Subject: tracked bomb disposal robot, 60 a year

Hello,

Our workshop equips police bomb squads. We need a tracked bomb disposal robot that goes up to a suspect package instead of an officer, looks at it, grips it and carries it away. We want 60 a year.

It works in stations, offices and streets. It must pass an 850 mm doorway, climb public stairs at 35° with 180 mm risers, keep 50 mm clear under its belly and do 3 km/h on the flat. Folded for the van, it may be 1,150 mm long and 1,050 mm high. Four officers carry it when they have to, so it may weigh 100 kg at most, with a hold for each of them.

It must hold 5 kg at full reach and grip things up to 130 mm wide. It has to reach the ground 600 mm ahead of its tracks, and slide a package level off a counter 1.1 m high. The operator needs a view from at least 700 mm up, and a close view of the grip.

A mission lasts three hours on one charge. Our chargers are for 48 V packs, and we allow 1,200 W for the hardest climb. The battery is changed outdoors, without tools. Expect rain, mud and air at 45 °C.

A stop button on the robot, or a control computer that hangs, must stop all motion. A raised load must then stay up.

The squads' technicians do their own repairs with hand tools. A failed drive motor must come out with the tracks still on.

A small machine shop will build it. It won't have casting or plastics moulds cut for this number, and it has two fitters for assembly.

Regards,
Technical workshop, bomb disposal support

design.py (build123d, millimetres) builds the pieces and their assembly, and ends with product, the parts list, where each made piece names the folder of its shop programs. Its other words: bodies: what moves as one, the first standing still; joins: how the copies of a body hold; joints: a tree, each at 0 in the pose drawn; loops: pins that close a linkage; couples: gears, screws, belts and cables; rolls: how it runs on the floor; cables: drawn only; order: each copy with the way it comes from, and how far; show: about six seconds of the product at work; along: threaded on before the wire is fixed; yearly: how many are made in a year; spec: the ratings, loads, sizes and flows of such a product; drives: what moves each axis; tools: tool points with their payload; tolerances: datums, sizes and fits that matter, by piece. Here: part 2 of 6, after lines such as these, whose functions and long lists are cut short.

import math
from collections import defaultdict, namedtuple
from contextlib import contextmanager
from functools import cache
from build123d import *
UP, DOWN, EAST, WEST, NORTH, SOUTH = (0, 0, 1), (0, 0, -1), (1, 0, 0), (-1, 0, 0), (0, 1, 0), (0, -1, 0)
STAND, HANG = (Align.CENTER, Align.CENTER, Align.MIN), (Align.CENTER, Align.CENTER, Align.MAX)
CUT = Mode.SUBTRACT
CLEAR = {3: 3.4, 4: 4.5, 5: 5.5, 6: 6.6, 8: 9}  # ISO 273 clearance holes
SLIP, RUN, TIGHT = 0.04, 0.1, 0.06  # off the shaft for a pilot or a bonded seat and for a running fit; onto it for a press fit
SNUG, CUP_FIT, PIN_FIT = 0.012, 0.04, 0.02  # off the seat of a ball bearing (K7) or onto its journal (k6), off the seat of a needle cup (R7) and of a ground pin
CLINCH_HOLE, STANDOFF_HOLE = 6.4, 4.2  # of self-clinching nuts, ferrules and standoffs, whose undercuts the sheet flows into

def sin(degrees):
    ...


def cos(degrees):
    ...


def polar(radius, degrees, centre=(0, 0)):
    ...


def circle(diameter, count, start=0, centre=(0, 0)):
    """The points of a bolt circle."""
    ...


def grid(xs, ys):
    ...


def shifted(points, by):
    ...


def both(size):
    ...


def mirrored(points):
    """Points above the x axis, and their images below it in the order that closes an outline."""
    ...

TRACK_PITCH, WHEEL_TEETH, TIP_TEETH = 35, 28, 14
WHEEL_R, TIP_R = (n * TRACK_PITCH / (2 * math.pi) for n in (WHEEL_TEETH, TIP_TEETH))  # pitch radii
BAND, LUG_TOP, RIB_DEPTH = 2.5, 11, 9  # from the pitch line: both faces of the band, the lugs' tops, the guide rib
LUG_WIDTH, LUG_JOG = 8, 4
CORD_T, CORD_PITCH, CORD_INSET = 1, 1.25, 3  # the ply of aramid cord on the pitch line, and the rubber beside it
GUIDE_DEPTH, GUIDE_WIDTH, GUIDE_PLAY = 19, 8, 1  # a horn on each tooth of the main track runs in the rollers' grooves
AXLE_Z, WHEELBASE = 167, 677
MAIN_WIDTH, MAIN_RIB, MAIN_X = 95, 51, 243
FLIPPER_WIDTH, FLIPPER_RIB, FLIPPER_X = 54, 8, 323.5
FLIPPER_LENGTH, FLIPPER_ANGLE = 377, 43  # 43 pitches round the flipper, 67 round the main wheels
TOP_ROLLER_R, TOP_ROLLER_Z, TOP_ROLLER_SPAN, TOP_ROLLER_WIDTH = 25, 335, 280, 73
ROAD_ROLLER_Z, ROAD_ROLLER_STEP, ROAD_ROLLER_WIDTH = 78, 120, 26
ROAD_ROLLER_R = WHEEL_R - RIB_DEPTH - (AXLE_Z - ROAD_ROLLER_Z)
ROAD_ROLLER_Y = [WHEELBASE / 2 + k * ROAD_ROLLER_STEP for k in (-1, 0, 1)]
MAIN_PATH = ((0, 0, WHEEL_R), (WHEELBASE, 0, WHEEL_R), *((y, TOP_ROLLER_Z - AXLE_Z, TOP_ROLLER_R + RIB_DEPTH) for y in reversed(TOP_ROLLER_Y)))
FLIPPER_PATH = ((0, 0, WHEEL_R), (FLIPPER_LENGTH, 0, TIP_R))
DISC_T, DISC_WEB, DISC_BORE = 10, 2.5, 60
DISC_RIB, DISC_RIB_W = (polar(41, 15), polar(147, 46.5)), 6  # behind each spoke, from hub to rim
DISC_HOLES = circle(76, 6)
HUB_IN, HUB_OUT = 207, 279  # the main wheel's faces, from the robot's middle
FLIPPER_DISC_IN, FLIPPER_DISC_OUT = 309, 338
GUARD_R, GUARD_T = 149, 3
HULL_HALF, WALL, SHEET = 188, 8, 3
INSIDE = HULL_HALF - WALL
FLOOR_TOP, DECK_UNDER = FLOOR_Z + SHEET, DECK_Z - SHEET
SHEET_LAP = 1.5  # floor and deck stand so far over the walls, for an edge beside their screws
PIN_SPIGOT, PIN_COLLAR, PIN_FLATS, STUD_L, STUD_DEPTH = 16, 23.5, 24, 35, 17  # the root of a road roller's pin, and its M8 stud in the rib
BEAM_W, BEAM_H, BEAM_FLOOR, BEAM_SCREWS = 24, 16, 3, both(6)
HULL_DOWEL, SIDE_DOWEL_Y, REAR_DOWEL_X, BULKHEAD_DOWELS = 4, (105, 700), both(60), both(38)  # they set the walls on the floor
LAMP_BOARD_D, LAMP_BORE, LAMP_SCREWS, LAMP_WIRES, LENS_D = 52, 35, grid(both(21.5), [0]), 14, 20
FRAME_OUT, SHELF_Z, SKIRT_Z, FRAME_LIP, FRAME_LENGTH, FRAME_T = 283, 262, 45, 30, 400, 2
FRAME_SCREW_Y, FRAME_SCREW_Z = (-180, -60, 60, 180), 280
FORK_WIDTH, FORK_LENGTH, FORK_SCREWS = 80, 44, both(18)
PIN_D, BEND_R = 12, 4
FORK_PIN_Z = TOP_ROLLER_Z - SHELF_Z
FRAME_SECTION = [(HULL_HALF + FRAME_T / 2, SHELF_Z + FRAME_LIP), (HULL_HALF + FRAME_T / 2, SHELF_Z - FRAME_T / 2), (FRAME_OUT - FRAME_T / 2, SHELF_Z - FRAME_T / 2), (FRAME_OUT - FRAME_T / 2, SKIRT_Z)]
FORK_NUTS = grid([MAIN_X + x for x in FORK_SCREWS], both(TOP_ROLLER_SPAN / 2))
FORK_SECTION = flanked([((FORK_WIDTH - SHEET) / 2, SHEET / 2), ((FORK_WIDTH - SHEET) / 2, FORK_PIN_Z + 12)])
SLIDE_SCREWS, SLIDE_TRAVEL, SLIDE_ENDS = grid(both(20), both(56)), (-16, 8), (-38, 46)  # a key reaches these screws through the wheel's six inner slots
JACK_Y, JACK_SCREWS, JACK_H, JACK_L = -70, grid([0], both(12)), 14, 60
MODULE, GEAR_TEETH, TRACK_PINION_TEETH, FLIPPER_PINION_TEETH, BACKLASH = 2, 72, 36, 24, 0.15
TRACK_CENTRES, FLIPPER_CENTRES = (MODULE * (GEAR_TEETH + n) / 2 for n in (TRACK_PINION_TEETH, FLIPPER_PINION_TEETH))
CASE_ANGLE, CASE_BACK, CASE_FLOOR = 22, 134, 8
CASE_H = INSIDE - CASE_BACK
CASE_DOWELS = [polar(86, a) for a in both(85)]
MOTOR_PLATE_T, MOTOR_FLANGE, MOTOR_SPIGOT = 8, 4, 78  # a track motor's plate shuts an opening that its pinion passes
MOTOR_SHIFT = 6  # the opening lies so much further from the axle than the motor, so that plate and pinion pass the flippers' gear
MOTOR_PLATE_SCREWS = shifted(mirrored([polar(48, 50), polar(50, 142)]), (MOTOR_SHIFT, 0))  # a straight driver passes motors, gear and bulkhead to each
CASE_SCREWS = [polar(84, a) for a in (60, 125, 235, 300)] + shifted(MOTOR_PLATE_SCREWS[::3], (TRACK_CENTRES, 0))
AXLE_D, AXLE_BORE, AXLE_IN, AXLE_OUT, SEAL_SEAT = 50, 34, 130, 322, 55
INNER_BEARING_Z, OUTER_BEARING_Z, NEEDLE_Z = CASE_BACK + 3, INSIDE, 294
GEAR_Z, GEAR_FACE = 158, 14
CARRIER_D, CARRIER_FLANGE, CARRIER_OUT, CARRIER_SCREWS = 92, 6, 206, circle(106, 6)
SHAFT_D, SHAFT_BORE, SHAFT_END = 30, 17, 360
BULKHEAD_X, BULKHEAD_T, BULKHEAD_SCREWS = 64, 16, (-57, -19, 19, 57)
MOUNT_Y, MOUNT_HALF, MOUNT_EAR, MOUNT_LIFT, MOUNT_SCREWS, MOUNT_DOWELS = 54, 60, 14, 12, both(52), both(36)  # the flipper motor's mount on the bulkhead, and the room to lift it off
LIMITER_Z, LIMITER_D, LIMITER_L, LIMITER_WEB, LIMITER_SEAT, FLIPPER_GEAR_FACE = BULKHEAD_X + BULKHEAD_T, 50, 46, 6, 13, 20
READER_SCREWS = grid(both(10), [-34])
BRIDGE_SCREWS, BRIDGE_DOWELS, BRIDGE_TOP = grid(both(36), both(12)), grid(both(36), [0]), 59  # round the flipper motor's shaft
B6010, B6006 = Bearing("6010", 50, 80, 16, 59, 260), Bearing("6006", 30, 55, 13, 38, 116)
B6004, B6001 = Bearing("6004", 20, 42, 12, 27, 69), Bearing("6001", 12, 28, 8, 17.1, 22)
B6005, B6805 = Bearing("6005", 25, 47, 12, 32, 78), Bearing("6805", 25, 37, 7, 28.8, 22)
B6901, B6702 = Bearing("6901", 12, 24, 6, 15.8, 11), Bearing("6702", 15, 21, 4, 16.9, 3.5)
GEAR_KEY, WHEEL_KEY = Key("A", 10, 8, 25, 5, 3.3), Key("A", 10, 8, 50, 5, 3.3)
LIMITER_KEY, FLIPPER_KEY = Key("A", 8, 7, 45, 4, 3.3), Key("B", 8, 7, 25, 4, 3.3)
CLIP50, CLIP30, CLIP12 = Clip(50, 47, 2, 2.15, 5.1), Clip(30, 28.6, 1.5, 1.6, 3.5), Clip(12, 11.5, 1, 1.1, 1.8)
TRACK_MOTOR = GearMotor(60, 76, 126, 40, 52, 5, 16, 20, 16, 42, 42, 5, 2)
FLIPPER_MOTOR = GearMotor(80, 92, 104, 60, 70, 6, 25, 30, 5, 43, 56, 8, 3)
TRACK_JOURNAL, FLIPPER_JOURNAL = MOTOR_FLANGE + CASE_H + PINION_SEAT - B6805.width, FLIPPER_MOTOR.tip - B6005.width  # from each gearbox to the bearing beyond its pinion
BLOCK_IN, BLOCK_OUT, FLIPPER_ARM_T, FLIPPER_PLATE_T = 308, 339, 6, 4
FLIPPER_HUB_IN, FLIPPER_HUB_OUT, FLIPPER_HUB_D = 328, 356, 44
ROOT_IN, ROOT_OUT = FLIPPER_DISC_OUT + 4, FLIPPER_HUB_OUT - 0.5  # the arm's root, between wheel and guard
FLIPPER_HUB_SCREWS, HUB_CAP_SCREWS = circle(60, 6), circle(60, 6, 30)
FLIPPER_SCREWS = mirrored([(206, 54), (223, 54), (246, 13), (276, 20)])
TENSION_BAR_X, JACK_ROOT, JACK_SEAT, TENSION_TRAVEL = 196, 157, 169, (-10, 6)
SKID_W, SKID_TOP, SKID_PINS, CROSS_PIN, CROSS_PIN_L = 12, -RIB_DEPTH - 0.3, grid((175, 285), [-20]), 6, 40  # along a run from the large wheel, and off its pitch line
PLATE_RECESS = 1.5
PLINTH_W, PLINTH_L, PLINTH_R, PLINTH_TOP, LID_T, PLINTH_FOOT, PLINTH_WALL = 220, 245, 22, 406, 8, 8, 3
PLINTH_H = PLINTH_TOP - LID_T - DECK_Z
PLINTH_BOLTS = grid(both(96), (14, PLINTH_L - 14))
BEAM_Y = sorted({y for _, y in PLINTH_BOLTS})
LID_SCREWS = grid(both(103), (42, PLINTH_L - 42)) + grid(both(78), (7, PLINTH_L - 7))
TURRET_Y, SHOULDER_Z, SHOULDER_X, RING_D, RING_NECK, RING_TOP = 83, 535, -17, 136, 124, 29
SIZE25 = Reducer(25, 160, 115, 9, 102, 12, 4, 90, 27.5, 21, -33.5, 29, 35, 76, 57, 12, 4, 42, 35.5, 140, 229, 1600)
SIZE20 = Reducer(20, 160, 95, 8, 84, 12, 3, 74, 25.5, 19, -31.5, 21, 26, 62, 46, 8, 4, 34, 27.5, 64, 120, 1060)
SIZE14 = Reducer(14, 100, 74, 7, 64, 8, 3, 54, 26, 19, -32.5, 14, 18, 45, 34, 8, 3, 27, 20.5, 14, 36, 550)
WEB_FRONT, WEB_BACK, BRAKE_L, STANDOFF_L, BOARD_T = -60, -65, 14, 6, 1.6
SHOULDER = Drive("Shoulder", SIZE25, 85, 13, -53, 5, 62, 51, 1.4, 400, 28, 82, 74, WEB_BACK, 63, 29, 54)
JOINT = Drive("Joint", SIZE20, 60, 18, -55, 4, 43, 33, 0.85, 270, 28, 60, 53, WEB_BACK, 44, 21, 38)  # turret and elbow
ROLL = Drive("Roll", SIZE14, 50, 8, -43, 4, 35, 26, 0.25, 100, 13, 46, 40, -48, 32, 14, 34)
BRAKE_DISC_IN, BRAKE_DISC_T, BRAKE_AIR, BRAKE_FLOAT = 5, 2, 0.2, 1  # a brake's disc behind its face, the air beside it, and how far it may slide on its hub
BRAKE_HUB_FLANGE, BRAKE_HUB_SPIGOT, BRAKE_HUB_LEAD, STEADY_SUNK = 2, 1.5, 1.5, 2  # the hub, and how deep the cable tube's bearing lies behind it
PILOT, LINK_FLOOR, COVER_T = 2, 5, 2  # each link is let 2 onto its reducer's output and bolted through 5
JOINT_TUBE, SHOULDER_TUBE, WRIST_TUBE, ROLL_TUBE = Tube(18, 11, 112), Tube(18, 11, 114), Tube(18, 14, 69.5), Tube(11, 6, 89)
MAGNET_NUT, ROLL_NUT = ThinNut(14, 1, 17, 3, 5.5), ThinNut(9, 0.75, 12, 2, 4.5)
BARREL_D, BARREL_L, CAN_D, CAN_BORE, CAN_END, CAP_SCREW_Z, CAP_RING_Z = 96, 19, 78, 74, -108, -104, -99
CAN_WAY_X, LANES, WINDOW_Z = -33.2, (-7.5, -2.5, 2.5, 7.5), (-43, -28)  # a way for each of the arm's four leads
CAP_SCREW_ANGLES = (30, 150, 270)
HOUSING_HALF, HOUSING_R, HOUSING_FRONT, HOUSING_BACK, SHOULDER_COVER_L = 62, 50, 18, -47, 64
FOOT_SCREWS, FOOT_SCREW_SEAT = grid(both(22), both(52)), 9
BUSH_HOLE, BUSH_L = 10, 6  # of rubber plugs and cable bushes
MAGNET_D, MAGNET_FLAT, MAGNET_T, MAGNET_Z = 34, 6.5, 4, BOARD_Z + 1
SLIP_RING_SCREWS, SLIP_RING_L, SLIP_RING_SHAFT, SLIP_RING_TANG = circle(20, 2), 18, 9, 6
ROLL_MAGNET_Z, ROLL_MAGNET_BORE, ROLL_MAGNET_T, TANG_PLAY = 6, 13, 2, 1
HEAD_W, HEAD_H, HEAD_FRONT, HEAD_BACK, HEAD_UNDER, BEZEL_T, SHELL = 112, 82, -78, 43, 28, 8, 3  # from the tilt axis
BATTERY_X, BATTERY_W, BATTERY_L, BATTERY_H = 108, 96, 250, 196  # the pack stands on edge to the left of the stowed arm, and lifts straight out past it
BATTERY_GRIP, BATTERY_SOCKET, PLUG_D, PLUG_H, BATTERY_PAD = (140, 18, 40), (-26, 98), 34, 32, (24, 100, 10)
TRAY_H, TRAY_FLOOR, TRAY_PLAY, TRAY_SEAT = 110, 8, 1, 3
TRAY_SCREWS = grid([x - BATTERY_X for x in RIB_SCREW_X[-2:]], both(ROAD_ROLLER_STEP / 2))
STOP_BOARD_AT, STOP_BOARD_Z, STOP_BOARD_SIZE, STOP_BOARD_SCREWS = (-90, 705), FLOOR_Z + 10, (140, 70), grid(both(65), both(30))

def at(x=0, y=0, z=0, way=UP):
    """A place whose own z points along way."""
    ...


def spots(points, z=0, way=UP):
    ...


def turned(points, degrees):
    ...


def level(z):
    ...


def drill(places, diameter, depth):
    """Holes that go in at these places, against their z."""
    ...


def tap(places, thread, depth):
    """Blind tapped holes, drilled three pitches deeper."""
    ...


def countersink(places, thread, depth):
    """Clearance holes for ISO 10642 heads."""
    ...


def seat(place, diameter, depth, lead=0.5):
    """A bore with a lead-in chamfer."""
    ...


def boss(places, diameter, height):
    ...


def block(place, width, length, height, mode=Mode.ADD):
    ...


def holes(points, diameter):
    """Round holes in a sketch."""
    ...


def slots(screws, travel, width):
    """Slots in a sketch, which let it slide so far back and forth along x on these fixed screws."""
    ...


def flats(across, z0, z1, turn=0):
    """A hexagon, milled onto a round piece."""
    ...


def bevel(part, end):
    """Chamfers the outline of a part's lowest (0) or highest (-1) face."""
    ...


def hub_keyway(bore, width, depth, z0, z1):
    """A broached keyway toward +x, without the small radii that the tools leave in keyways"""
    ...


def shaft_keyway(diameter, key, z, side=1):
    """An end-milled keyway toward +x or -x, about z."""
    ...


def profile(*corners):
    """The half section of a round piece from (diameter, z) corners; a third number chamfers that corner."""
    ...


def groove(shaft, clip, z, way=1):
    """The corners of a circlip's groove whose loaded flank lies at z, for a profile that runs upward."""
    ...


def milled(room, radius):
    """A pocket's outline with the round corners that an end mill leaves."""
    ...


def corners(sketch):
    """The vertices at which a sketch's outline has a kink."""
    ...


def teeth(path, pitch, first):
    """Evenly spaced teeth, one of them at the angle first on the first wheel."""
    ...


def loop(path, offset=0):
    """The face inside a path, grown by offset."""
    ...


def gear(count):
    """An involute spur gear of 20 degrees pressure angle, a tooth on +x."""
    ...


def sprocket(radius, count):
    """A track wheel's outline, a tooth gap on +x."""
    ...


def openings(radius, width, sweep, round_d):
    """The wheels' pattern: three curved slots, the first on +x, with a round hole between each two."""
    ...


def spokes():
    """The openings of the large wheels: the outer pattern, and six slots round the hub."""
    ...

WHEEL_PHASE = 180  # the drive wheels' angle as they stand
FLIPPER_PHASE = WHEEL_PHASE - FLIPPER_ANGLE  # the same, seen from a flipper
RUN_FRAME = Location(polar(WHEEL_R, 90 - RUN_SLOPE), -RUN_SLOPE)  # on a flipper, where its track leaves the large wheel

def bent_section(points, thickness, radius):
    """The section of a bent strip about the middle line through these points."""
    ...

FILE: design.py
def make_battery_tray():
    """A well on two floor ribs; the pack drops into it, and the hatch's pad holds it down."""
    width, length = BATTERY_W + TRAY_PLAY, BATTERY_L + TRAY_PLAY
    with BuildPart() as tray:
        with BuildSketch():
            RectangleRounded(width + 2 * SHELL, length + 2 * SHELL, 3 + SHELL)
            RectangleRounded(width - 24, 84, 8, mode=CUT)
            with Locations(*grid([0], both(97))):
                RectangleRounded(width - 24, 38, 8, mode=CUT)
        extrude(amount=TRAY_H)
        with BuildSketch(level(TRAY_FLOOR)):
            RectangleRounded(width, length, 3)
        extrude(amount=TRAY_H, mode=CUT)
        chamfer(tray.faces().sort_by(Axis.Z)[-1].inner_wires()[0].edges(), 1.8)
        with BuildSketch(Plane.YZ):  # windows that let the pack's heat out
            with Locations(*grid((-80, 0, 80), [TRAY_H / 2 - 2])):
                RectangleRounded(60, 66, 12)
        extrude(amount=width, both=True, mode=CUT)
        drill(spots(TRAY_SCREWS, TRAY_FLOOR), CLEAR[4], TRAY_FLOOR)
        drill(spots(TRAY_SCREWS, TRAY_FLOOR), 9, TRAY_FLOOR - TRAY_SEAT)
    return tray.part


def make_battery_pad():
    with BuildPart() as pad:
        Box(*BATTERY_PAD, align=STAND)
    return pad.part


def make_stop_board():
    with BuildPart() as board:
        with BuildSketch():
            Rectangle(*STOP_BOARD_SIZE)
            holes(STOP_BOARD_SCREWS, 3.2)
        extrude(amount=BOARD_T)
    return board.part


def make_lamp_board():
    with BuildPart() as board:
        with BuildSketch():
            Circle(LAMP_BOARD_D / 2)
            holes(LAMP_SCREWS, 3.2)
        extrude(amount=BOARD_T)
    return board.part


# ---- Track drive: z runs outward from the robot's middle
def make_bearing_carrier():
    shoulder, flange = OUTER_BEARING_Z + B6010.width, HULL_HALF + CARRIER_FLANGE
    with BuildPart() as carrier:
        revolve(profile((B6010.od - SNUG, INSIDE, 0.5), (CARRIER_D - RUN, INSIDE, 0.5), (CARRIER_D - RUN, HULL_HALF), (120, HULL_HALF), (120, flange, 0.5), (88, flange), (88, CARRIER_OUT, 1),
                        (72, CARRIER_OUT, 0.8), (72, shoulder + 2), (68, shoulder + 2), (68, shoulder), (B6010.od - SNUG, shoulder)), Axis.Z)  # seats of a 6010 bearing and a 55 x 72 seal
        drill(spots(CARRIER_SCREWS, flange), CLEAR[5], CARRIER_FLANGE)
    return carrier.part


def make_hollow_axle():
    collar = OUTER_BEARING_Z + B6010.width
    with BuildPart() as axle:
        revolve(profile((AXLE_BORE, AXLE_IN, 0.5), (AXLE_D, AXLE_IN, 1), *groove(AXLE_D, CLIP50, INNER_BEARING_Z, -1), (AXLE_D, collar), (SEAL_SEAT, collar, 0.8), (SEAL_SEAT, HUB_IN, 0.5), (AXLE_D - SLIP, HUB_IN),
                        *groove(AXLE_D - SLIP, CLIP50, HUB_OUT), (AXLE_D - SLIP, AXLE_OUT, 1), (37 - CUP_FIT, AXLE_OUT, 0.8), (37 - CUP_FIT, NEEDLE_Z), (AXLE_BORE, NEEDLE_Z)), Axis.Z)  # seat of an HK3020 needle bearing
        shaft_keyway(AXLE_D, GEAR_KEY, (INNER_BEARING_Z + B6010.width + OUTER_BEARING_Z) / 2)
        shaft_keyway(AXLE_D, WHEEL_KEY, MAIN_X)
    return axle.part


def make_track_gear():
    low, tip = INNER_BEARING_Z + B6010.width, MODULE * (GEAR_TEETH + 2)
    with BuildPart() as wheel:
        extrude(Pos(0, 0, GEAR_Z) * gear(GEAR_TEETH), GEAR_FACE)
        drill([at(z=GEAR_Z + GEAR_FACE)], tip - 19, GEAR_FACE - 4)
        revolve(profile((0, low), (58, low), (58, low + 1), (66, low + 1, 0.5), (66, INSIDE - 1, 0.5), (58, INSIDE - 1), (58, INSIDE), (0, INSIDE)), Axis.Z)
        drill([at(z=INSIDE)], AXLE_D + SLIP, INSIDE - low)
        drill(spots(circle(97, 8, 22.5), GEAR_Z + GEAR_FACE), 26, GEAR_FACE)
        hub_keyway(AXLE_D, GEAR_KEY.width, GEAR_KEY.in_hub, low, INSIDE)
    return wheel.part


def pinion(count, motor, face, hub, *beyond):
    """On the motor's shaft, up to the bearing that carries its far end: z = 0 is the gearbox's face."""
    with BuildPart() as wheel:
        extrude(Pos(0, 0, motor.end - face) * gear(count), face)
        if count > 30:
            drill([at(z=motor.end - face, way=DOWN)], MODULE * count - 13, face - 4)
        revolve(profile((0, motor.seat), (hub, motor.seat), *beyond, (0, beyond[-1][1])), Axis.Z)
        seat(at(z=motor.seat, way=DOWN), motor.shaft + PIN_FIT, beyond[-1][1] - motor.seat)
        hub_keyway(motor.shaft, motor.key, motor.key_top + 0.3, motor.seat, beyond[-1][1])
    return wheel.part


def make_track_pinion():
    return pinion(TRACK_PINION_TEETH, TRACK_MOTOR, GEAR_FACE, 30, (30, TRACK_JOURNAL), (B6805.bore + SNUG, TRACK_JOURNAL), (B6805.bore + SNUG, TRACK_JOURNAL + B6805.width - 0.5, 0.5))


def make_flipper_pinion():
    return pinion(FLIPPER_PINION_TEETH, FLIPPER_MOTOR, FLIPPER_GEAR_FACE + 2, 38, (38, FLIPPER_JOURNAL))


def make_pinion_bridge():
    """Stands on the flipper motor's mount, and carries the end of the motor's shaft; z = 0 is the gearbox's face."""
    with BuildPart() as bridge:
        with BuildSketch(level(BULKHEAD_T)) as outline:
            RectangleRounded(86, 38, 6)
            Circle(29)
            fillet(corners(outline), 11)
        extrude(amount=BRIDGE_TOP - BULKHEAD_T)
        block(Pos(0, 0, BULKHEAD_T), 59, 80, FLIPPER_JOURNAL - BULKHEAD_T, CUT)
        seat(at(z=FLIPPER_JOURNAL, way=DOWN), B6005.od - SNUG, B6005.width)
        drill([at(z=BRIDGE_TOP)], 40, BRIDGE_TOP - FLIPPER_MOTOR.tip)
        drill(spots(BRIDGE_SCREWS, BRIDGE_TOP), CLEAR[6], BRIDGE_TOP - BULKHEAD_T)
        drill(spots(BRIDGE_DOWELS, BULKHEAD_T, DOWN), 8 + PIN_FIT, 12)
    return bridge.part


def make_end_washer():
    with BuildPart() as washer:
        revolve(profile((CLEAR[6], 0), (26, 0), (26, 3, 0.5), (CLEAR[6], 3)), Axis.Z)
    return washer.part


def make_gear_case():
    opening, plate_screws = (TRACK_CENTRES + MOTOR_SHIFT, 0), shifted(MOTOR_PLATE_SCREWS, (TRACK_CENTRES, 0))
    room = ((0, 0, 77), (*opening, 41))
    with BuildPart() as case:
        with BuildSketch() as outline:
            add(loop(room, 3))
            with Locations(*CASE_SCREWS):
                Circle(6.5)
            with Locations(*CASE_DOWELS):
                Circle(8)
            fillet(corners(outline), 7)
        extrude(amount=CASE_H)
        extrude(Pos(0, 0, CASE_FLOOR) * loop(room), CASE_H, mode=CUT)
        with BuildSketch() as thin:
            Circle(room[0][2] - 0.5)
            holes([opening], MOTOR_SPIGOT + 30)
        extrude(Pos(0, 0, 3) * milled(thin.sketch, 8.5), CASE_FLOOR, UP, mode=CUT)
        shoulder = INNER_BEARING_Z - CASE_BACK
        boss([at()], 90, shoulder + B6010.width)
        seat(at(z=shoulder + B6010.width), B6010.od - SNUG, B6010.width)
        drill([at(z=shoulder)], 72, shoulder)
        drill(spots(circle(70, 3), shoulder), 8, shoulder)  # notches, through which a puller's pins reach the bearing's outer ring
        seat(at(*opening, way=DOWN), MOTOR_SPIGOT, CASE_FLOOR)
        tap(spots(plate_screws[::3], 0, DOWN), 5, 10)
        drill(spots(plate_screws[1:3], CASE_FLOOR), 5, CASE_FLOOR)
        tap(spots(CASE_SCREWS, CASE_H), 5, 10)
        drill(spots(CASE_DOWELS, CASE_H), 8 + PIN_FIT, 13)
    return case.part


def make_track_motor_plate():
    """Screwed to the gear case from the motor's side, so that motor, plate and pinion come out as one; z = 0 is the gearbox's face."""
    spigot = MOTOR_SPIGOT - SLIP
    with BuildPart() as plate:
        with BuildSketch() as outline:
            with Locations((MOTOR_SHIFT, 0)):
                Circle(MOTOR_SPIGOT / 2 + 4)
            with Locations(*MOTOR_PLATE_SCREWS):
                Circle(8)
            fillet(corners(outline), 11)
        extrude(amount=MOTOR_FLANGE)
        boss([at(MOTOR_SHIFT)], spigot, MOTOR_PLATE_T)
        seat(at(way=DOWN), TRACK_MOTOR.pilot, MOTOR_PLATE_T)
        drill(spots(MOTOR_PLATE_SCREWS + circle(TRACK_MOTOR.pcd, 4, 45), MOTOR_PLATE_T), CLEAR[5], MOTOR_PLATE_T)
    return plate.part


def make_flipper_bulkhead():
    """With the motor's mount it stands between the floor and the front cross beam, which take the flippers' torque."""
    foot = FLOOR_TOP - AXLE_Z
    with BuildPart() as bulkhead:
        with BuildSketch() as outline:
            Polygon(*[(x, y) for y, x in mirrored([(foot, 66), (foot + 18, 66), (-40, 40), (10, 40), (MOUNT_Y - 24, MOUNT_HALF), (MOUNT_Y, MOUNT_HALF)])], align=None)
            fillet(outline.vertices().filter_by_position(Axis.Y, -41, 11), 30)
            with Locations((0, foot + 38)):
                RectangleRounded(70, 36, 14, mode=CUT)
            with Locations((0, 41)):
                SlotOverall(52, 14, mode=CUT)
        extrude(amount=BULKHEAD_T)
        seat(at(z=BULKHEAD_T), B6006.od + SLIP, B6006.width)
        drill([at(z=BULKHEAD_T)], 48, BULKHEAD_T)
        drill(spots(circle(46, 3, 90), BULKHEAD_T), 8, BULKHEAD_T)  # notches for a puller's pins, as in the gear cases
        drill([at(x, foot, BULKHEAD_T / 2, SOUTH) for x in BULKHEAD_DOWELS], HULL_DOWEL + PIN_FIT, 8.5)
        drill([at(x, MOUNT_Y, BULKHEAD_T / 2, NORTH) for x in MOUNT_DOWELS], 8 - PIN_FIT, 13)
        tap(spots(READER_SCREWS, 0, DOWN), 3, 7)
        tap([at(x, foot, BULKHEAD_T / 2, SOUTH) for x in BULKHEAD_SCREWS], 6, 12)
        tap([at(x, MOUNT_Y, BULKHEAD_T / 2, NORTH) for x in MOUNT_SCREWS], 8, 18)
    return bulkhead.part


def make_flipper_motor_mount():
    """Carries motor, pinion and bridge. With the spacer over it drawn out, it lifts off its dowels and out of mesh, and leaves to the rear."""
    top, ear, motor = DECK_UNDER - BEAM_H - MOUNT_LIFT - AXLE_Z, MOUNT_Y + MOUNT_EAR, (0, FLIPPER_CENTRES)
    with BuildPart() as mount:
        with BuildSketch() as outline:
            Polygon(*[(x, y) for y, x in mirrored([(MOUNT_Y, MOUNT_HALF), (ear, MOUNT_HALF), (ear, 37), (ear + 14, 44), (top, 44)])], align=None)
            fillet(outline.vertices().group_by(Axis.Y)[-1], 20)
            fillet([v for v in outline.vertices() if abs(v.Y - ear) < 0.01 and abs(v.X) < 44], 4.5)
        extrude(amount=BULKHEAD_T)
        drill(spots([motor], BULKHEAD_T), MODULE * (FLIPPER_PINION_TEETH + 2) + 2, BULKHEAD_T)
        seat(at(*motor, way=DOWN), FLIPPER_MOTOR.pilot, 4)
        drill(spots(circle(FLIPPER_MOTOR.pcd, 4, 45, motor), BULKHEAD_T), CLEAR[6], BULKHEAD_T)
        drill(spots(circle(FLIPPER_MOTOR.pcd, 4, 45, motor), BULKHEAD_T), 11, 6)
        drill(spots(shifted(BRIDGE_SCREWS, motor), BULKHEAD_T), 6, BULKHEAD_T)
        drill(spots(shifted(BRIDGE_DOWELS, motor), BULKHEAD_T), 8 - PIN_FIT, BULKHEAD_T)
        drill([at(MOUNT_DOWELS[0], MOUNT_Y, BULKHEAD_T / 2, SOUTH)], 8 + PIN_FIT, 9)
        with BuildSketch(Plane((MOUNT_DOWELS[1], MOUNT_Y, BULKHEAD_T / 2), EAST, SOUTH)):  # the second dowel only keeps it from turning
            SlotCenterToCenter(1, 8 + SLIP)
        extrude(amount=-9, mode=CUT)
        drill([at(x, ear, BULKHEAD_T / 2, NORTH) for x in MOUNT_SCREWS], CLEAR[8], MOUNT_EAR)
        tap([at(-BEAM_Y[0], top, BULKHEAD_T / 2, NORTH)], 8, 12)
    return mount.part


SHAFT_CLIPS = sorted([(s * z, s * way) for s in both(1) for z, way in ((FLIPPER_HUB_IN, -1), (FLIPPER_HUB_OUT, 1))] + [(LIMITER_Z - B6006.width, -1), (LIMITER_Z + LIMITER_L, 1)])
FLIPPER_KEY_Z, LIMITER_KEY_Z = (FLIPPER_HUB_IN + FLIPPER_HUB_OUT) / 2, LIMITER_Z + LIMITER_L / 2


def make_flipper_shaft():
    """z points to the robot's right."""
    with BuildPart() as shaft:
        revolve(profile((SHAFT_BORE, -SHAFT_END), (SHAFT_D, -SHAFT_END, 0.8), *[c for z, way in SHAFT_CLIPS for c in groove(SHAFT_D, CLIP30, z, way)], (SHAFT_D, SHAFT_END, 0.8), (SHAFT_BORE, SHAFT_END)), Axis.Z)
        for side in both(1):
            shaft_keyway(SHAFT_D, LIMITER_KEY, LIMITER_KEY_Z, side)
        for z, side in grid(both(FLIPPER_KEY_Z), both(1)):
            shaft_keyway(SHAFT_D, FLIPPER_KEY, z, side)
    return shaft.part


def make_flipper_gear():
    """z = 0 is the middle of its web, which the torque limiter grips."""
    with BuildPart() as wheel:
        extrude(gear(GEAR_TEETH), FLIPPER_GEAR_FACE / 2, both=True)
        for way in both(1):
            drill([at(z=way * FLIPPER_GEAR_FACE / 2, way=(0, 0, way))], 128, (FLIPPER_GEAR_FACE - LIMITER_WEB) / 2)
        seat(at(z=-LIMITER_WEB / 2, way=DOWN), LIMITER_D + SLIP, LIMITER_WEB)
    return wheel.part


# ---- Wheels and tracks
def make_sprocket_disc():
    """z = 0 is the face that shows; the other is hollowed between hub, ribs and rim."""
    with BuildPart() as disc:
        with BuildSketch():
            add(sprocket(WHEEL_R, WHEEL_TEETH))
            add(spokes(), mode=CUT)
            Circle(DISC_BORE / 2, mode=CUT)
        extrude(amount=-DISC_T)
        with BuildSketch() as hollow:
            Circle(144)
            Circle(45, mode=CUT)
            for turn, way in grid((0, 120, 240), both(1)):
                ends = turned([(x, way * y) for x, y in DISC_RIB], turn)
                add(loop([(*end, DISC_RIB_W / 2) for end in ends]), mode=CUT)
        extrude(Pos(0, 0, -DISC_WEB) * milled(hollow.sketch, 8.5), DISC_T, DOWN, mode=CUT)
        with BuildSketch(level(-DISC_WEB)) as pockets:  # pockets between the screws, which the hub covers
            for start in range(30, 360, 60):
                SlotArc(Edge.make_circle(37.5, start_angle=start - 9, end_angle=start + 9), 9)
        extrude(pockets.sketch, DISC_T, DOWN, mode=CUT)
        countersink(spots(DISC_HOLES), 6, DISC_T)
    return disc.part


def wheel_hub(waist, flange, *bore):
    """The spool between a wheel's two discs, with the corners of its bore from the outer end inward."""
    pilot, low, high = DISC_BORE - SLIP, HUB_IN + DISC_T, HUB_OUT - DISC_T
    with BuildPart() as hub:
        revolve(profile((pilot, HUB_IN, 0.5), (pilot, low), (90, low, 0.5), (90, low + flange), (waist, low + flange), (waist, high - flange), (90, high - flange), (90, high, 0.5), (pilot, high), (pilot, HUB_OUT, 0.5), *bore), Axis.Z)
        drill(spots(DISC_HOLES, high) + spots(DISC_HOLES, low, DOWN), 6, flange)
    return hub.part


def make_drive_hub():
    with BuildPart() as hub:
        add(wheel_hub(64, 12, (AXLE_D, HUB_OUT, 0.5), (AXLE_D, HUB_IN, 0.5)))
        hub_keyway(AXLE_D, WHEEL_KEY.width, WHEEL_KEY.in_hub, HUB_IN, HUB_OUT)
    return hub.part


IDLER_BEARINGS = (HUB_IN + 6, HUB_OUT - 4 - B6004.width)


def make_idler_hub():
    inner, outer, bore = IDLER_BEARINGS[0] + B6004.width, IDLER_BEARINGS[1], B6004.od - SNUG
    return wheel_hub(46, 10, (bore, HUB_OUT, 0.5), (bore, outer), (37, outer), (37, inner), (bore, inner), (bore, HUB_IN, 0.5))


def make_wheel_drum():
    """Carries the flipper's wheel on the main wheel."""
    with BuildPart() as drum:
        revolve(profile((63, HUB_OUT, 0.5), (88, HUB_OUT, 0.5), (88, FLIPPER_DISC_IN, 0.5), (DISC_BORE - SLIP, FLIPPER_DISC_IN), (DISC_BORE - SLIP, FLIPPER_DISC_OUT - 1, 0.5),
                        (AXLE_D, FLIPPER_DISC_OUT - 1, 0.5), (AXLE_D, HUB_OUT + 22, 0.5), (63, HUB_OUT + 22)), Axis.Z)
        drill(spots(DISC_HOLES, FLIPPER_DISC_IN), CLEAR[6], FLIPPER_DISC_IN - HUB_OUT)
        drill(spots(turned(DISC_HOLES, 20) + turned(DISC_HOLES, 40), FLIPPER_DISC_IN), 7.5, FLIPPER_DISC_IN - HUB_OUT)  # for lightness
    return drum.part


def make_disc_spacer():
    thick = FLIPPER_DISC_OUT - FLIPPER_DISC_IN - 2 * DISC_T
    with BuildPart() as spacer:
        revolve(profile((DISC_BORE + 0.2, 0, 0.5), (88, 0, 0.5), (88, thick, 0.5), (DISC_BORE + 0.2, thick, 0.5)), Axis.Z)
        drill(spots(DISC_HOLES, thick), CLEAR[6], thick)
    return spacer.part


def lug_planes(path, first):
    return [Plane((*point, 0), UP, (cos(angle), sin(angle), 0)) for point, angle in teeth(path, TRACK_PITCH, first)]


def cord_ply(path, width):
    """Aramid cord, wound endless: it takes the pull and keeps the teeth's pitch."""
    with BuildPart() as ply:
        with BuildSketch():
            add(loop(path, CORD_T / 2))
            add(loop(path, -CORD_T / 2), mode=CUT)
        extrude(amount=width / 2 - CORD_INSET, both=True)
    return ply.part


def make_main_track_cord():
    return cord_ply(MAIN_PATH, MAIN_WIDTH)


def make_flipper_track_cord():
    return cord_ply(FLIPPER_PATH, FLIPPER_WIDTH)


def track_base(path, first, width, rib, horns=False):
    """The inner layer, with the guide rib and the driving teeth. It is pressed first, and the cord is wound on its back, which puts every turn on the pitch line."""
    places = [Location(point, angle) for point, angle in teeth(path, TRACK_PITCH, first)]
    with BuildPart() as base:
        with BuildSketch():
            add(loop(path, -CORD_T / 2))
            add(loop(path, -BAND), mode=CUT)
            with Locations(*places):
                Polygon((-1, -7), (-1, 7), (0.5 - RIB_DEPTH, 4), (0.5 - RIB_DEPTH, -4), align=None)
            add(loop(path, -CORD_T / 2), mode=Mode.INTERSECT)
        extrude(amount=width / 2, both=True)
        with BuildSketch():
            add(loop(path, -CORD_T))
            add(loop(path, -RIB_DEPTH), mode=CUT)
        extrude(amount=rib / 2, both=True)
        if horns:
            with BuildSketch():
                with Locations(*places):
                    Polygon((1 - RIB_DEPTH, -11), (1 - RIB_DEPTH, 11), (-GUIDE_DEPTH, 6), (-GUIDE_DEPTH, -6), align=None)
            extrude(amount=GUIDE_WIDTH / 2, both=True)
    return base.part


def make_main_track_base():
    return track_base(MAIN_PATH, WHEEL_PHASE, MAIN_WIDTH, MAIN_RIB, horns=True)


def make_flipper_track_base():
    return track_base(FLIPPER_PATH, FLIPPER_PHASE, FLIPPER_WIDTH, FLIPPER_RIB)

def track(path, first, width):
    """The outer layer, with a lug over each tooth. It is cured onto base and cord, and shuts the cord in."""
    with BuildPart() as band:
        with BuildSketch():
            add(loop(path, BAND))
            add(loop(path, -CORD_T / 2), mode=CUT)
        extrude(amount=width / 2, both=True)
        line = [(-width / 2, 0), (-width / 5, 0), (-width / 10, LUG_JOG), (width / 10, LUG_JOG), (width / 5, 0), (width / 2, 0)]
        notch = [(-width / 2, 0), (-width / 10, 0), (0, LUG_JOG), (width / 10, 0), (width / 2, 0)]  # short, so that it strips from the mould
        with BuildSketch(*[plane.offset(1) for plane in lug_planes(path, first)]):
            Polygon(*[(u, v - LUG_WIDTH / 2) for u, v in notch], *[(u, v + LUG_WIDTH / 2) for u, v in reversed(line)], align=None)
        extrude(amount=LUG_TOP - 1)
        add(cord_ply(path, width), mode=CUT)
    return band.part


def make_main_track():
    return track(MAIN_PATH, WHEEL_PHASE, MAIN_WIDTH)


def make_flipper_track():
    return track(FLIPPER_PATH, FLIPPER_PHASE, FLIPPER_WIDTH)


SKIRT_SLOTS = ((SHELF_Z - 40, 250), (128, 280), (108, 300))  # height and length


def make_side_frame():
    """x runs outward from the robot's middle, y from halfway between the wheels, z up in the hull."""
    with BuildPart() as frame:
        extrude(Plane.XZ * bent_section(FRAME_SECTION, FRAME_T, BEND_R), FRAME_LENGTH / 2, both=True)
        with BuildSketch(Plane.YZ.offset(FRAME_OUT)):
            with Locations(*grid(both(WHEELBASE / 2), [AXLE_Z])):
                Circle(WHEEL_R)
            with Locations(*grid([y - WHEELBASE / 2 for y in ROAD_ROLLER_Y], [ROAD_ROLLER_Z])):
                Circle(CLEAR[6] / 2)
            for z, length in SKIRT_SLOTS:
                with Locations((0, z)):
                    SlotOverall(length, 5)
        extrude(amount=-FRAME_T, mode=CUT)
        drill([at(HULL_HALF + FRAME_T, y, FRAME_SCREW_Z, EAST) for y in FRAME_SCREW_Y], CLEAR[5], FRAME_T)
        drill(spots(FORK_NUTS, SHELF_Z), CLINCH_HOLE, FRAME_T)
    return frame.part


def make_roller_fork():
    with BuildPart() as fork:
        extrude(Plane.XZ * bent_section(FORK_SECTION, SHEET, BEND_R), FORK_LENGTH / 2, both=True)
        with BuildSketch(Plane.YZ):
            for s in both(1):
                Polygon((s * FORK_LENGTH / 2, 24), (s * FORK_LENGTH / 2, FORK_PIN_Z + 12), (s * 10, FORK_PIN_Z + 12), align=None)
            with Locations((0, FORK_PIN_Z)):
                Circle(CLEAR[6] / 2)
        extrude(amount=FORK_WIDTH, both=True, mode=CUT)
        drill(spots(grid(FORK_SCREWS, [0]), SHEET), CLEAR[5], SHEET)
    return fork.part


def horn_groove(radius):
    """The corners of the groove in which the track's horns run, for a profile that runs upward."""
    half, floor = GUIDE_WIDTH / 2 + GUIDE_PLAY, radius - GUIDE_DEPTH + RIB_DEPTH - GUIDE_PLAY
    return (2 * radius, -half), (2 * floor, -half), (2 * floor, half), (2 * radius, half)


def roller_bore(mouth):
    """The corners of the seats for two sealed 6901 bearings, from the upper mouth down."""
    bore, floor = B6901.od - TIGHT, mouth - B6901.width
    return (bore, mouth, 0.5), (bore, floor), (20.5, floor), (20.5, -floor), (bore, -floor), (bore, -mouth, 0.5)


TOP_SPACER_L, TOP_END_PLAY = 10, 0.2  # a spacer between each bearing and the fork keeps the bearing in its seat
TOP_BEARING_Z = FORK_WIDTH / 2 - SHEET - TOP_END_PLAY - TOP_SPACER_L - B6901.width


def make_top_roller():
    half, mouth = TOP_ROLLER_WIDTH / 2, TOP_BEARING_Z + B6901.width
    with BuildPart() as roller:
        revolve(profile((38, -mouth), (38, -half), (2 * TOP_ROLLER_R, -half, 2), *horn_groove(TOP_ROLLER_R), (2 * TOP_ROLLER_R, half, 2), (38, half), (38, mouth), *roller_bore(mouth)), Axis.Z)  # groove and hollow ends
    return roller.part


def make_top_roller_pin():
    half = FORK_WIDTH / 2 - SHEET
    with BuildPart() as pin:
        revolve(profile((0, -half), (PIN_D, -half, 0.5), (PIN_D, -TOP_BEARING_Z), (15, -TOP_BEARING_Z), (15, TOP_BEARING_Z), (PIN_D, TOP_BEARING_Z), (PIN_D, half, 0.5), (0, half)), Axis.Z)
        tap([at(z=half), at(z=-half, way=DOWN)], 6, 11)
    return pin.part


def make_road_roller():
    half = ROAD_ROLLER_WIDTH / 2
    with BuildPart() as roller:
        revolve(profile((2 * ROAD_ROLLER_R, -half, 2), *horn_groove(ROAD_ROLLER_R), (2 * ROAD_ROLLER_R, half, 2), *roller_bore(half)), Axis.Z)
        drill(spots(circle(61, 6), half), 26, ROAD_ROLLER_WIDTH)
    return roller.part


ROLLER_CLIP_Z = MAIN_X + ROAD_ROLLER_WIDTH / 2 + 0.2


def make_road_roller_pin():
    """Its spigot sits in the side plate. Turned by its hexagon, it draws its collar onto bare metal with 18 kN, and the plate onto a floor rib: the faces stay shut to 80 N m."""
    root, neck, head = INSIDE + 0.5, HULL_HALF + SHEET_LAP + 1, HULL_HALF + 10
    shoulder, end = MAIN_X - ROAD_ROLLER_WIDTH / 2, FRAME_OUT - FRAME_T
    with BuildPart() as pin:
        revolve(profile((0, root), (PIN_SPIGOT - SLIP, root, 0.5), (PIN_SPIGOT - SLIP, HULL_HALF), (PIN_COLLAR, HULL_HALF), (PIN_COLLAR, neck), (PIN_FLATS + 3, neck), (PIN_FLATS + 3, head), (21, head), (18, head + 3),
                        (18, shoulder - 4), (16, shoulder - 2), (16, shoulder, 0.5), (PIN_D, shoulder), *groove(PIN_D, CLIP12, ROLLER_CLIP_Z), (PIN_D, end, 0.5), (0, end)), Axis.Z)
        flats(PIN_FLATS, neck, head)
        tap([at(z=end)], 6, 14)
        tap([at(z=root, way=DOWN)], 8, STUD_L - STUD_DEPTH + 2)
    return pin.part


def make_idler_slide():
    middle, length = sum(SLIDE_ENDS) / 2, SLIDE_ENDS[1] - SLIDE_ENDS[0]
    with BuildPart() as slide:
        with BuildSketch():
            with Locations((middle, 0)):
                RectangleRounded(length, 2 * SLIDE_SCREWS[-1][1] + 18, 8)
            with Locations(*grid([middle], both(34))):
                RectangleRounded(length - 24, 24, 8, mode=CUT)
            slots(SLIDE_SCREWS, SLIDE_TRAVEL, CLEAR[6])
        extrude(amount=8)
        boss([at()], 38, HUB_IN - HULL_HALF - 1)
        seat(at(z=HUB_IN - HULL_HALF - 1), B6004.bore, HUB_IN - HULL_HALF)
    return slide.part


def make_stub_axle():
    end = IDLER_BEARINGS[1] + B6004.width
    with BuildPart() as axle:
        revolve(profile((0, HULL_HALF + 0.5), (B6004.bore + TIGHT, HULL_HALF + 0.5, 0.8), (B6004.bore + TIGHT, HUB_IN - 1), (26, HUB_IN - 1), (26, IDLER_BEARINGS[0], 0.5), (B6004.bore, IDLER_BEARINGS[0]), (B6004.bore, end, 0.5), (0, end)), Axis.Z)
        tap([at(z=end)], 6, 12)
    return axle.part


def make_jack_block():
    with BuildPart() as jack:
        Box(14, 38, JACK_H, align=STAND)
        drill(spots(JACK_SCREWS, JACK_H), CLEAR[5], JACK_H)
        drill([at(7, 0, JACK_H / 2, EAST)], 6, 14)
    return jack.part


# ---- Flippers: x runs from the axle to the tip, z outward from the robot's middle
def make_flipper_arm():
    with BuildPart() as arm:
        with BuildSketch(level(BLOCK_IN)) as frame:
            Polygon(*mirrored([(JACK_ROOT, 62), (232, 62), (256, 30), (290, 30)]), align=None)
            fillet(frame.vertices(), 8)
            with Locations((JACK_SEAT + 32, 0)):
                RectangleRounded(64, 95, 14, mode=CUT)
            with Locations((269, 0)):
                SlotOverall(30, 24, mode=CUT)
        extrude(amount=BLOCK_OUT - BLOCK_IN)
        with BuildSketch(level(ROOT_IN)):
            Circle(46)
            Polygon(*mirrored([(0, 46), (JACK_ROOT, 54), (JACK_SEAT - 1, 54)]), align=None)
            Circle(FLIPPER_HUB_D / 2, mode=CUT)
            with Locations((102, 0)):
                SlotOverall(86, 50, mode=CUT)
        extrude(amount=ROOT_OUT - ROOT_IN)
        with BuildSketch(level(BLOCK_OUT)):
            Polygon(*mirrored([(JACK_ROOT, 54), (JACK_SEAT - 1, 54)]), align=None)
        extrude(amount=ROOT_IN - BLOCK_OUT)
        drill([at(z=ROOT_OUT)], 76, ROOT_OUT - ROOT_IN - FLIPPER_ARM_T)
        countersink(spots(FLIPPER_HUB_SCREWS, ROOT_IN, DOWN), 6, FLIPPER_ARM_T)
        tap(spots(FLIPPER_SCREWS, BLOCK_OUT) + spots(FLIPPER_SCREWS, BLOCK_IN, DOWN), 5, 11)
        drill([at(JACK_ROOT, 0, FLIPPER_X, WEST)], CLEAR[6], JACK_SEAT - JACK_ROOT)
    return arm.part


def make_flipper_plate():
    """z = 0 lies on the arm; slots let the tip wheel slide out to tension the track."""
    with BuildPart() as plate:
        with BuildSketch() as outline:
            add(loop(FLIPPER_PATH, -12))
            with Locations((JACK_SEAT - TENSION_TRAVEL[0] + 2, 0)):
                Rectangle(400, 400, align=(Align.MAX, Align.CENTER), mode=CUT)
            fillet(corners(outline), 8)
            with Locations(Location((FLIPPER_LENGTH, 0), 60)):
                add(openings(44, 13, 55, 15), mode=CUT)
            slots(FLIPPER_SCREWS, TENSION_TRAVEL, CLEAR[5])
            holes(mirrored([tuple((RUN_FRAME * Pos(*pin)).position)[:2] for pin in SKID_PINS]), CROSS_PIN + 0.2)
            holes([(FLIPPER_LENGTH, 0), (TENSION_BAR_X, 0)], CLEAR[5])
        extrude(amount=FLIPPER_PLATE_T)
        with BuildSketch(level(FLIPPER_PLATE_T)) as recess:
            Polygon(*mirrored([(188, 83), (288, 62), (304, 40)]), align=None)
            fillet(recess.vertices(), 10)
        extrude(amount=-PLATE_RECESS, mode=CUT)
    return plate.part


def make_track_skid():
    """The flipper track's rib slides on it over a kerb or a stair's edge, so that the teeth stay off the plates."""
    half = (BLOCK_OUT - BLOCK_IN) / 2 - RUN
    with BuildPart() as skid:
        with BuildSketch() as outline:
            Polygon((100, -13), (100, -19), (160, -29), (300, -29), (308, -13), (296, SKID_TOP), (112, SKID_TOP), align=None)
            fillet(outline.vertices(), 3)
        extrude(amount=SKID_W / 2, both=True)
        boss(spots(SKID_PINS, -half), 14, 2 * half)
        drill(spots(SKID_PINS, half), CROSS_PIN - TIGHT, 2 * half)
    return skid.part


def make_flipper_hub():
    flange = ROOT_IN + FLIPPER_ARM_T
    with BuildPart() as hub:
        revolve(profile((SHAFT_D + SLIP, FLIPPER_HUB_IN, 0.5), (FLIPPER_HUB_D - SLIP, FLIPPER_HUB_IN, 0.8), (FLIPPER_HUB_D - SLIP, flange), (74, flange), (74, FLIPPER_HUB_OUT, 0.5), (SHAFT_D + SLIP, FLIPPER_HUB_OUT, 0.5)), Axis.Z)
        drill(spots(FLIPPER_HUB_SCREWS, FLIPPER_HUB_OUT), 6, FLIPPER_HUB_OUT - flange)
        drill(spots(HUB_CAP_SCREWS, FLIPPER_HUB_OUT), 4, FLIPPER_HUB_OUT - flange)
        block(Pos(0, 0, FLIPPER_HUB_IN), SHAFT_D + 2 * FLIPPER_KEY.in_hub, FLIPPER_KEY.width, FLIPPER_HUB_OUT - FLIPPER_HUB_IN, CUT)
    return hub.part


GUARD_TURN = 30  # the guard's pattern against its screws


def make_wheel_guard():
    with BuildPart() as guard:
        with BuildSketch():
            Circle(GUARD_R)
            add(spokes(), rotation=GUARD_TURN, mode=CUT)
            Circle(23, mode=CUT)
            holes(HUB_CAP_SCREWS, CLEAR[4])
        extrude(amount=GUARD_T)
    return guard.part


def make_hub_cap():
    with BuildPart() as cap:
        revolve(profile((0, 2), (44, 2), (44, 0), (84, 0), (84, 3, 1), (48, 3), (42, 5), (0, 5)), Axis.Z)
        countersink(spots(HUB_CAP_SCREWS, 3), 4, 3)
    return cap.part


TIP_HALF, TIP_WEB = (FLIPPER_DISC_OUT - FLIPPER_DISC_IN) / 2, 6.5


def make_tip_wheel():
    slot = FLIPPER_RIB / 2 + 0.5
    with BuildPart() as wheel:
        with BuildSketch():
            add(sprocket(TIP_R, TIP_TEETH))
            add(openings(42, 34, 22, 26), mode=CUT)
        extrude(amount=TIP_HALF, both=True)
        revolve(profile((2 * (TIP_R - 10), -slot), (2 * TIP_R, -slot), (2 * TIP_R, slot), (2 * (TIP_R - 10), slot)), Axis.Z, mode=CUT)
        drill([at(z=TIP_HALF)], 23, 2 * TIP_HALF)
        for way in both(1):
            seat(at(z=way * TIP_HALF, way=(0, 0, way)), B6001.od - TIGHT, TIP_HALF - TIP_WEB)
    return wheel.part


def make_tension_bar():
    """Joins the flipper's two plates; a nut on its stud pushes them out, and their screws then clamp them."""
    half = (BLOCK_OUT - BLOCK_IN) / 2
    with BuildPart() as bar:
        revolve(profile((0, -half), (16, -half, 0.5), (16, half, 0.5), (0, half)), Axis.Z)
        tap([at(z=half), at(z=-half, way=DOWN)], 5, 9)
        drill([at(8, 0, 0, EAST)], 6, 16)
    return bar.part


def make_tip_axle():
    half = (BLOCK_OUT - BLOCK_IN) / 2
    with BuildPart() as axle:
        revolve(profile((0, -half), (B6001.bore, -half, 0.5), (B6001.bore, -TIP_WEB), (16, -TIP_WEB), (16, TIP_WEB), (B6001.bore, TIP_WEB), (B6001.bore, half, 0.5), (0, half)), Axis.Z)
        tap([at(z=half), at(z=-half, way=DOWN)], 5, 11)
    return axle.part


# ---- Arm joints: z = 0 is the seat of the reducer's flange, and z points to its output
def flange_screws(reducer, centre=(0, 0)):
    return circle(reducer.pcd, reducer.n, 180 / reducer.n, centre)


def output_screws(reducer):
    return circle(reducer.out_pcd, reducer.out_n, 180 / reducer.out_n)


def brake_screws(drive):
    return circle(drive.brake_pcd, 3, 30)


def lead_radius(drive):
    """Where the motor's leads pass the web and the brake."""
    return drive.gap_d / 2 + 3.5


def link_root(reducer, tube_d, face):
    """Lets a link onto its reducer's output: the pilot, the screw holes and the cable tube's seat."""
    seat(at(z=face, way=DOWN), reducer.out_d, PILOT)
    drill(spots(output_screws(reducer), face, DOWN), CLEAR[reducer.out_screw], PILOT + LINK_FLOOR)
    seat(at(z=face + PILOT + LINK_FLOOR), tube_d, LINK_FLOOR)


def motor_bore(drive):
    """The corners of the seats for reducer and stator, from the flange inward."""
    reducer = drive.reducer
    return (reducer.body, -reducer.depth - 1), (drive.od + SLIP, -reducer.depth - 1, 0.5), (drive.od + SLIP, drive.back), (drive.od - 3, drive.back)


def motor_web(drive):
    """The holes in the web that carries the brake."""
    drill(spots(brake_screws(drive), WEB_FRONT), 3, WEB_FRONT - WEB_BACK)
    drill([at(lead_radius(drive), 0, WEB_FRONT)], 3.6, WEB_FRONT - WEB_BACK)


def make_joint_housing():
    bore = JOINT.web_bore
    with BuildPart() as housing:
        revolve(profile((SIZE20.body, 0, 0.5), *motor_bore(JOINT), (JOINT.od - 3, WEB_FRONT), (bore, WEB_FRONT), (bore, WEB_BACK), (CAN_BORE, WEB_BACK), (CAN_BORE, CAN_END, 0.6),
                        (CAN_D - SLIP, CAN_END, 0.5), (CAN_D - SLIP, -BARREL_L), (BARREL_D, -BARREL_L, 0.5), (BARREL_D, 0, 0.5)), Axis.Z)
        drill(spots(flange_screws(SIZE20)), CLEAR[3], BARREL_L)
        motor_web(JOINT)
        drill(spots(grid([CAN_WAY_X], LANES), WEB_BACK, DOWN), 4, 25)  # cable ways to the drive, which pass a crimped contact
        with BuildSketch(Plane((-CAN_D / 2, 0, sum(WINDOW_Z) / 2), UP, EAST)):
            RectangleRounded(WINDOW_Z[1] - WINDOW_Z[0], 24, 3.5)
        extrude(amount=8.2, mode=CUT)
        drill([at(*polar(CAN_D / 2, a), CAP_SCREW_Z, (cos(a), sin(a), 0)) for a in CAP_SCREW_ANGLES], CLEAR[3], 3)
    return housing.part


def make_joint_cap():
    """Its screws end blind, outside the O-ring."""
    spigot, ring_seat, inner = CAN_BORE - RUN, CAN_BORE - 2.4, CAN_BORE - 16
    with BuildPart() as cap:
        revolve(profile((0, CAN_END - 5), (CAN_D - 16, CAN_END - 5), (CAN_D - 6, CAN_END - 4), (CAN_D, CAN_END - 1), (CAN_D, CAN_END), (spigot, CAN_END), (spigot, CAP_RING_Z - 1), (ring_seat, CAP_RING_Z - 1), (ring_seat, CAP_RING_Z + 1),
                        (spigot, CAP_RING_Z + 1), (spigot, CAP_RING_Z + 3, 0.8), (inner, CAP_RING_Z + 3, 0.5), (inner, CAN_END - 2), (0, CAN_END - 2)), Axis.Z)
        tap([at(*polar(CAN_BORE / 2, a), CAP_SCREW_Z, (cos(a), sin(a), 0)) for a in CAP_SCREW_ANGLES], 3, 5)
    return cap.part


def rotor_sleeve(drive, bore, *mouth):
    """Carries the rotor on the reducer's input; mouth: the corners of its bore at the far end."""
    reducer, shoulder = drive.reducer, drive.back + drive.stack
    collar, end = max(reducer.in_d, drive.bore) + 5, sleeve_end(drive)
    with BuildPart() as sleeve:
        revolve(profile((reducer.in_d, reducer.input + 3, 0.5), (reducer.in_d, reducer.input), (bore, reducer.input), *mouth, (drive.bore - SLIP, end, 0.4), (drive.bore - SLIP, shoulder),
                        (collar, shoulder), (collar, reducer.input + 3, 0.5)), Axis.Z)
        drill(spots(circle(reducer.in_pcd, 6), reducer.input), 3.2, drive.sleeve)
    return sleeve.part


def sleeve_end(drive):
    return drive.reducer.input - drive.sleeve


def steady_sleeve(drive):
    """With the seat of the bearing that steadies the cable tube; its mouth pilots the brake's hub."""
    bore, end = JOINT_TUBE.od + 1.5, sleeve_end(drive)
    floor = end + STEADY_SUNK + B6702.width
    return rotor_sleeve(drive, bore, (bore, floor), (B6702.od - SNUG, floor), (B6702.od - SNUG, end, 0.3))


def make_shoulder_rotor_sleeve():
    return steady_sleeve(SHOULDER)


def make_joint_rotor_sleeve():
    return steady_sleeve(JOINT)


def make_roll_rotor_sleeve():
    return rotor_sleeve(ROLL, SIZE14.bore, (SIZE14.bore, sleeve_end(ROLL), 0.5))


def brake_hub(drive, pilot, bore):
    """A hexagon on the rotor's sleeve, on which the brake's disc floats; its cone finds the disc wherever the springs hold it."""
    front, end = sleeve_end(drive), drive.brake_z - BRAKE_DISC_IN - BRAKE_DISC_T - BRAKE_FLOAT - BRAKE_HUB_LEAD
    back, rim, spigot = front - BRAKE_HUB_FLANGE, drive.reducer.in_pcd + 6, front + BRAKE_HUB_SPIGOT
    with BuildPart() as hub:
        revolve(profile((bore, end), (drive.flats + 2, end, BRAKE_HUB_LEAD), (drive.flats + 2, back), (rim, back), (rim, front), (pilot - SLIP, front), (pilot - SLIP, spigot, 0.3), (bore, spigot)), Axis.Z)
        flats(drive.flats - RUN, end, back, 30)
        drill(spots(circle(drive.reducer.in_pcd, 6), front), 3.2, BRAKE_HUB_FLANGE)
    return hub.part


def make_shoulder_brake_hub():
    return brake_hub(SHOULDER, B6702.od, B6702.bore + 1)


def make_joint_brake_hub():
    return brake_hub(JOINT, B6702.od, B6702.bore + 1)


def make_roll_brake_hub():
    return brake_hub(ROLL, SIZE14.bore, ROLL_TUBE.od + 1)


def cable_tube(tube, *tip):
    """Bonded into a link, it shields the cables from the reducer's input shaft; z = 0 is the link's floor, and tip the corners of its far end."""
    tip = tip or [(tube.od - SLIP, -tube.length, 0.4)]
    with BuildPart() as lining:
        revolve(profile((tube.bore, 1.5, 0.8), (tube.bore, -tube.length, 0.6), *tip, (tube.od - SLIP, 0), (tube.od + 3, 0), (tube.od + 3, 1.5)), Axis.Z)
    return lining.part


def encoder_tube(tube, reducer):
    """Its far end runs in a bearing. A flat clocks the encoder's magnet there, and a nut holds it on a shoulder, 1 off the board; with the nut off, the joint comes apart."""
    shoulder, journal = MAGNET_Z + MAGNET_T - reducer.out - LINK_FLOOR, -76
    with BuildPart() as lining:
        add(cable_tube(tube, (MAGNET_NUT.d, -tube.length, 0.5), (MAGNET_NUT.d, shoulder), (B6702.bore, shoulder), (B6702.bore, journal), (tube.od - SLIP, journal, 0.4)))
        block(Pos(0, MAGNET_FLAT + 1, -tube.length), MAGNET_NUT.d, 2, tube.length + shoulder, CUT)
    return lining.part


def make_joint_cable_tube():
    return encoder_tube(JOINT_TUBE, SIZE20)


def make_shoulder_cable_tube():
    return encoder_tube(SHOULDER_TUBE, SIZE25)


def make_wrist_cable_tube():
    """It runs through the pulley and the forearm's cover."""
    return cable_tube(WRIST_TUBE)


ROLL_TUBE_TIP = ROLL_NUT.height + 0.5


def make_roll_cable_tube():
    """Carries the roll's encoder magnet, and ends in a loose fork that turns the slip ring. Brake and reducer go on over it; a nut then draws it up to the gripper's case, whose floor is z = 0."""
    tube, end = ROLL_TUBE, -ROLL_TUBE.length
    collar, seat_d = end + ROLL_MAGNET_T, ROLL_MAGNET_BORE - SLIP
    with BuildPart() as lining:
        revolve(profile((tube.bore, ROLL_TUBE_TIP, 0.5), (tube.bore, end), (seat_d, end, 0.3), (seat_d, collar), (15, collar), (15, collar + 3.5), (tube.od, collar + 3.5),
                        (tube.od, -LINK_FLOOR), (ROLL_NUT.d, -LINK_FLOOR), (ROLL_NUT.d, ROLL_TUBE_TIP, 0.5)), Axis.Z)
        block(Pos(0, 0, end), SLIP_RING_TANG + TANG_PLAY, 16, SLIP_RING_SHAFT - ROLL_MAGNET_Z + TANG_PLAY, CUT)
    return lining.part


def plinth_outline(notched):
    with BuildSketch() as outline:
        with Locations((0, PLINTH_L / 2)):
            RectangleRounded(PLINTH_W, PLINTH_L, PLINTH_R)
        if notched:
            with Locations(*[(x + math.copysign(10, x), y + math.copysign(10, y - PLINTH_L / 2)) for x, y in PLINTH_BOLTS]):
                RectangleRounded(40, 40, 11, mode=CUT)
            fillet(corners(outline), 2)
    return outline.sketch


def make_plinth():
    with BuildPart() as plinth:
        extrude(plinth_outline(False), PLINTH_FOOT)
        extrude(plinth_outline(True), PLINTH_H)
        with BuildSketch() as room:
            with Locations((0, PLINTH_L / 2)):
                Rectangle(PLINTH_W - 2 * PLINTH_WALL, PLINTH_L - 2 * PLINTH_WALL)
            with Locations(*[(x + math.copysign(10, x), y + math.copysign(10, y - PLINTH_L / 2)) for x, y in PLINTH_BOLTS]):
                RectangleRounded(48, 48, 15, mode=CUT)
            holes(LID_SCREWS, 12)
        extrude(milled(room.sketch, 10.5), PLINTH_H, mode=CUT)
        drill(spots(PLINTH_BOLTS, PLINTH_FOOT), CLEAR[8], PLINTH_FOOT)
        tap(spots(LID_SCREWS, PLINTH_H), 5, 10)
    return plinth.part


def make_plinth_lid():
    with BuildPart() as lid:
        extrude(plinth_outline(True), LID_T)
        bevel(lid, -1)
        with BuildSketch():
            with Locations((0, 188)):
                RectangleRounded(180, 62, 10)
            with Locations(*grid(both(74), [88])):
                RectangleRounded(40, 116, 10)
        extrude(amount=LID_T - 3, mode=CUT)
        seat(at(0, TURRET_Y, LID_T), CAN_D, LID_T)
        drill(spots(flange_screws(SIZE20, (0, TURRET_Y)), LID_T), 3, LID_T)
        drill(spots(shifted(FOOT_SCREWS, (0, TURRET_Y)), LID_T), BUSH_HOLE, LID_T)  # a key reaches the shoulder's screws through these, once their plugs are out
        countersink(spots(LID_SCREWS, LID_T), 5, LID_T)
    return lid.part


SKIRT_SCREWS = [at(*polar(RING_D / 2, a), -3, (cos(a), sin(a), 0)) for a in (259, 281)]  # they shut two holes for greasing the turret's seal


def make_turret_ring():
    hem, floor = 1 - BARREL_L, SIZE20.out + LINK_FLOOR
    with BuildPart() as ring:
        revolve(profile((RING_D - 8, hem, 0.5), (RING_D, hem, 1), (RING_D, 13, 3), (RING_NECK, 13), (RING_NECK, RING_TOP, 1), (57, RING_TOP), (57, floor), (0, floor),
                        (0, SIZE20.out - PILOT), (100, SIZE20.out - PILOT), (100, FOOT_SCREW_SEAT), (RING_D - 8, FOOT_SCREW_SEAT)), Axis.Z)
        link_root(SIZE20, JOINT_TUBE.od, SIZE20.out - PILOT)
        drill(spots(FOOT_SCREWS, RING_TOP), CLEAR[5], RING_TOP - hem)
        drill(SKIRT_SCREWS, 4, 5)
    return ring.part


def housing_outline(foot, foot_radius=0):
    with BuildSketch() as outline:
        Polygon((-HOUSING_HALF, foot), (HOUSING_HALF, foot), (HOUSING_HALF, HOUSING_HALF), (-HOUSING_HALF, HOUSING_HALF), align=None)
        fillet(outline.vertices().group_by(Axis.Y)[-1], HOUSING_R)
        fillet(outline.vertices().group_by(Axis.Y)[0], foot_radius or 3)
    return outline.sketch
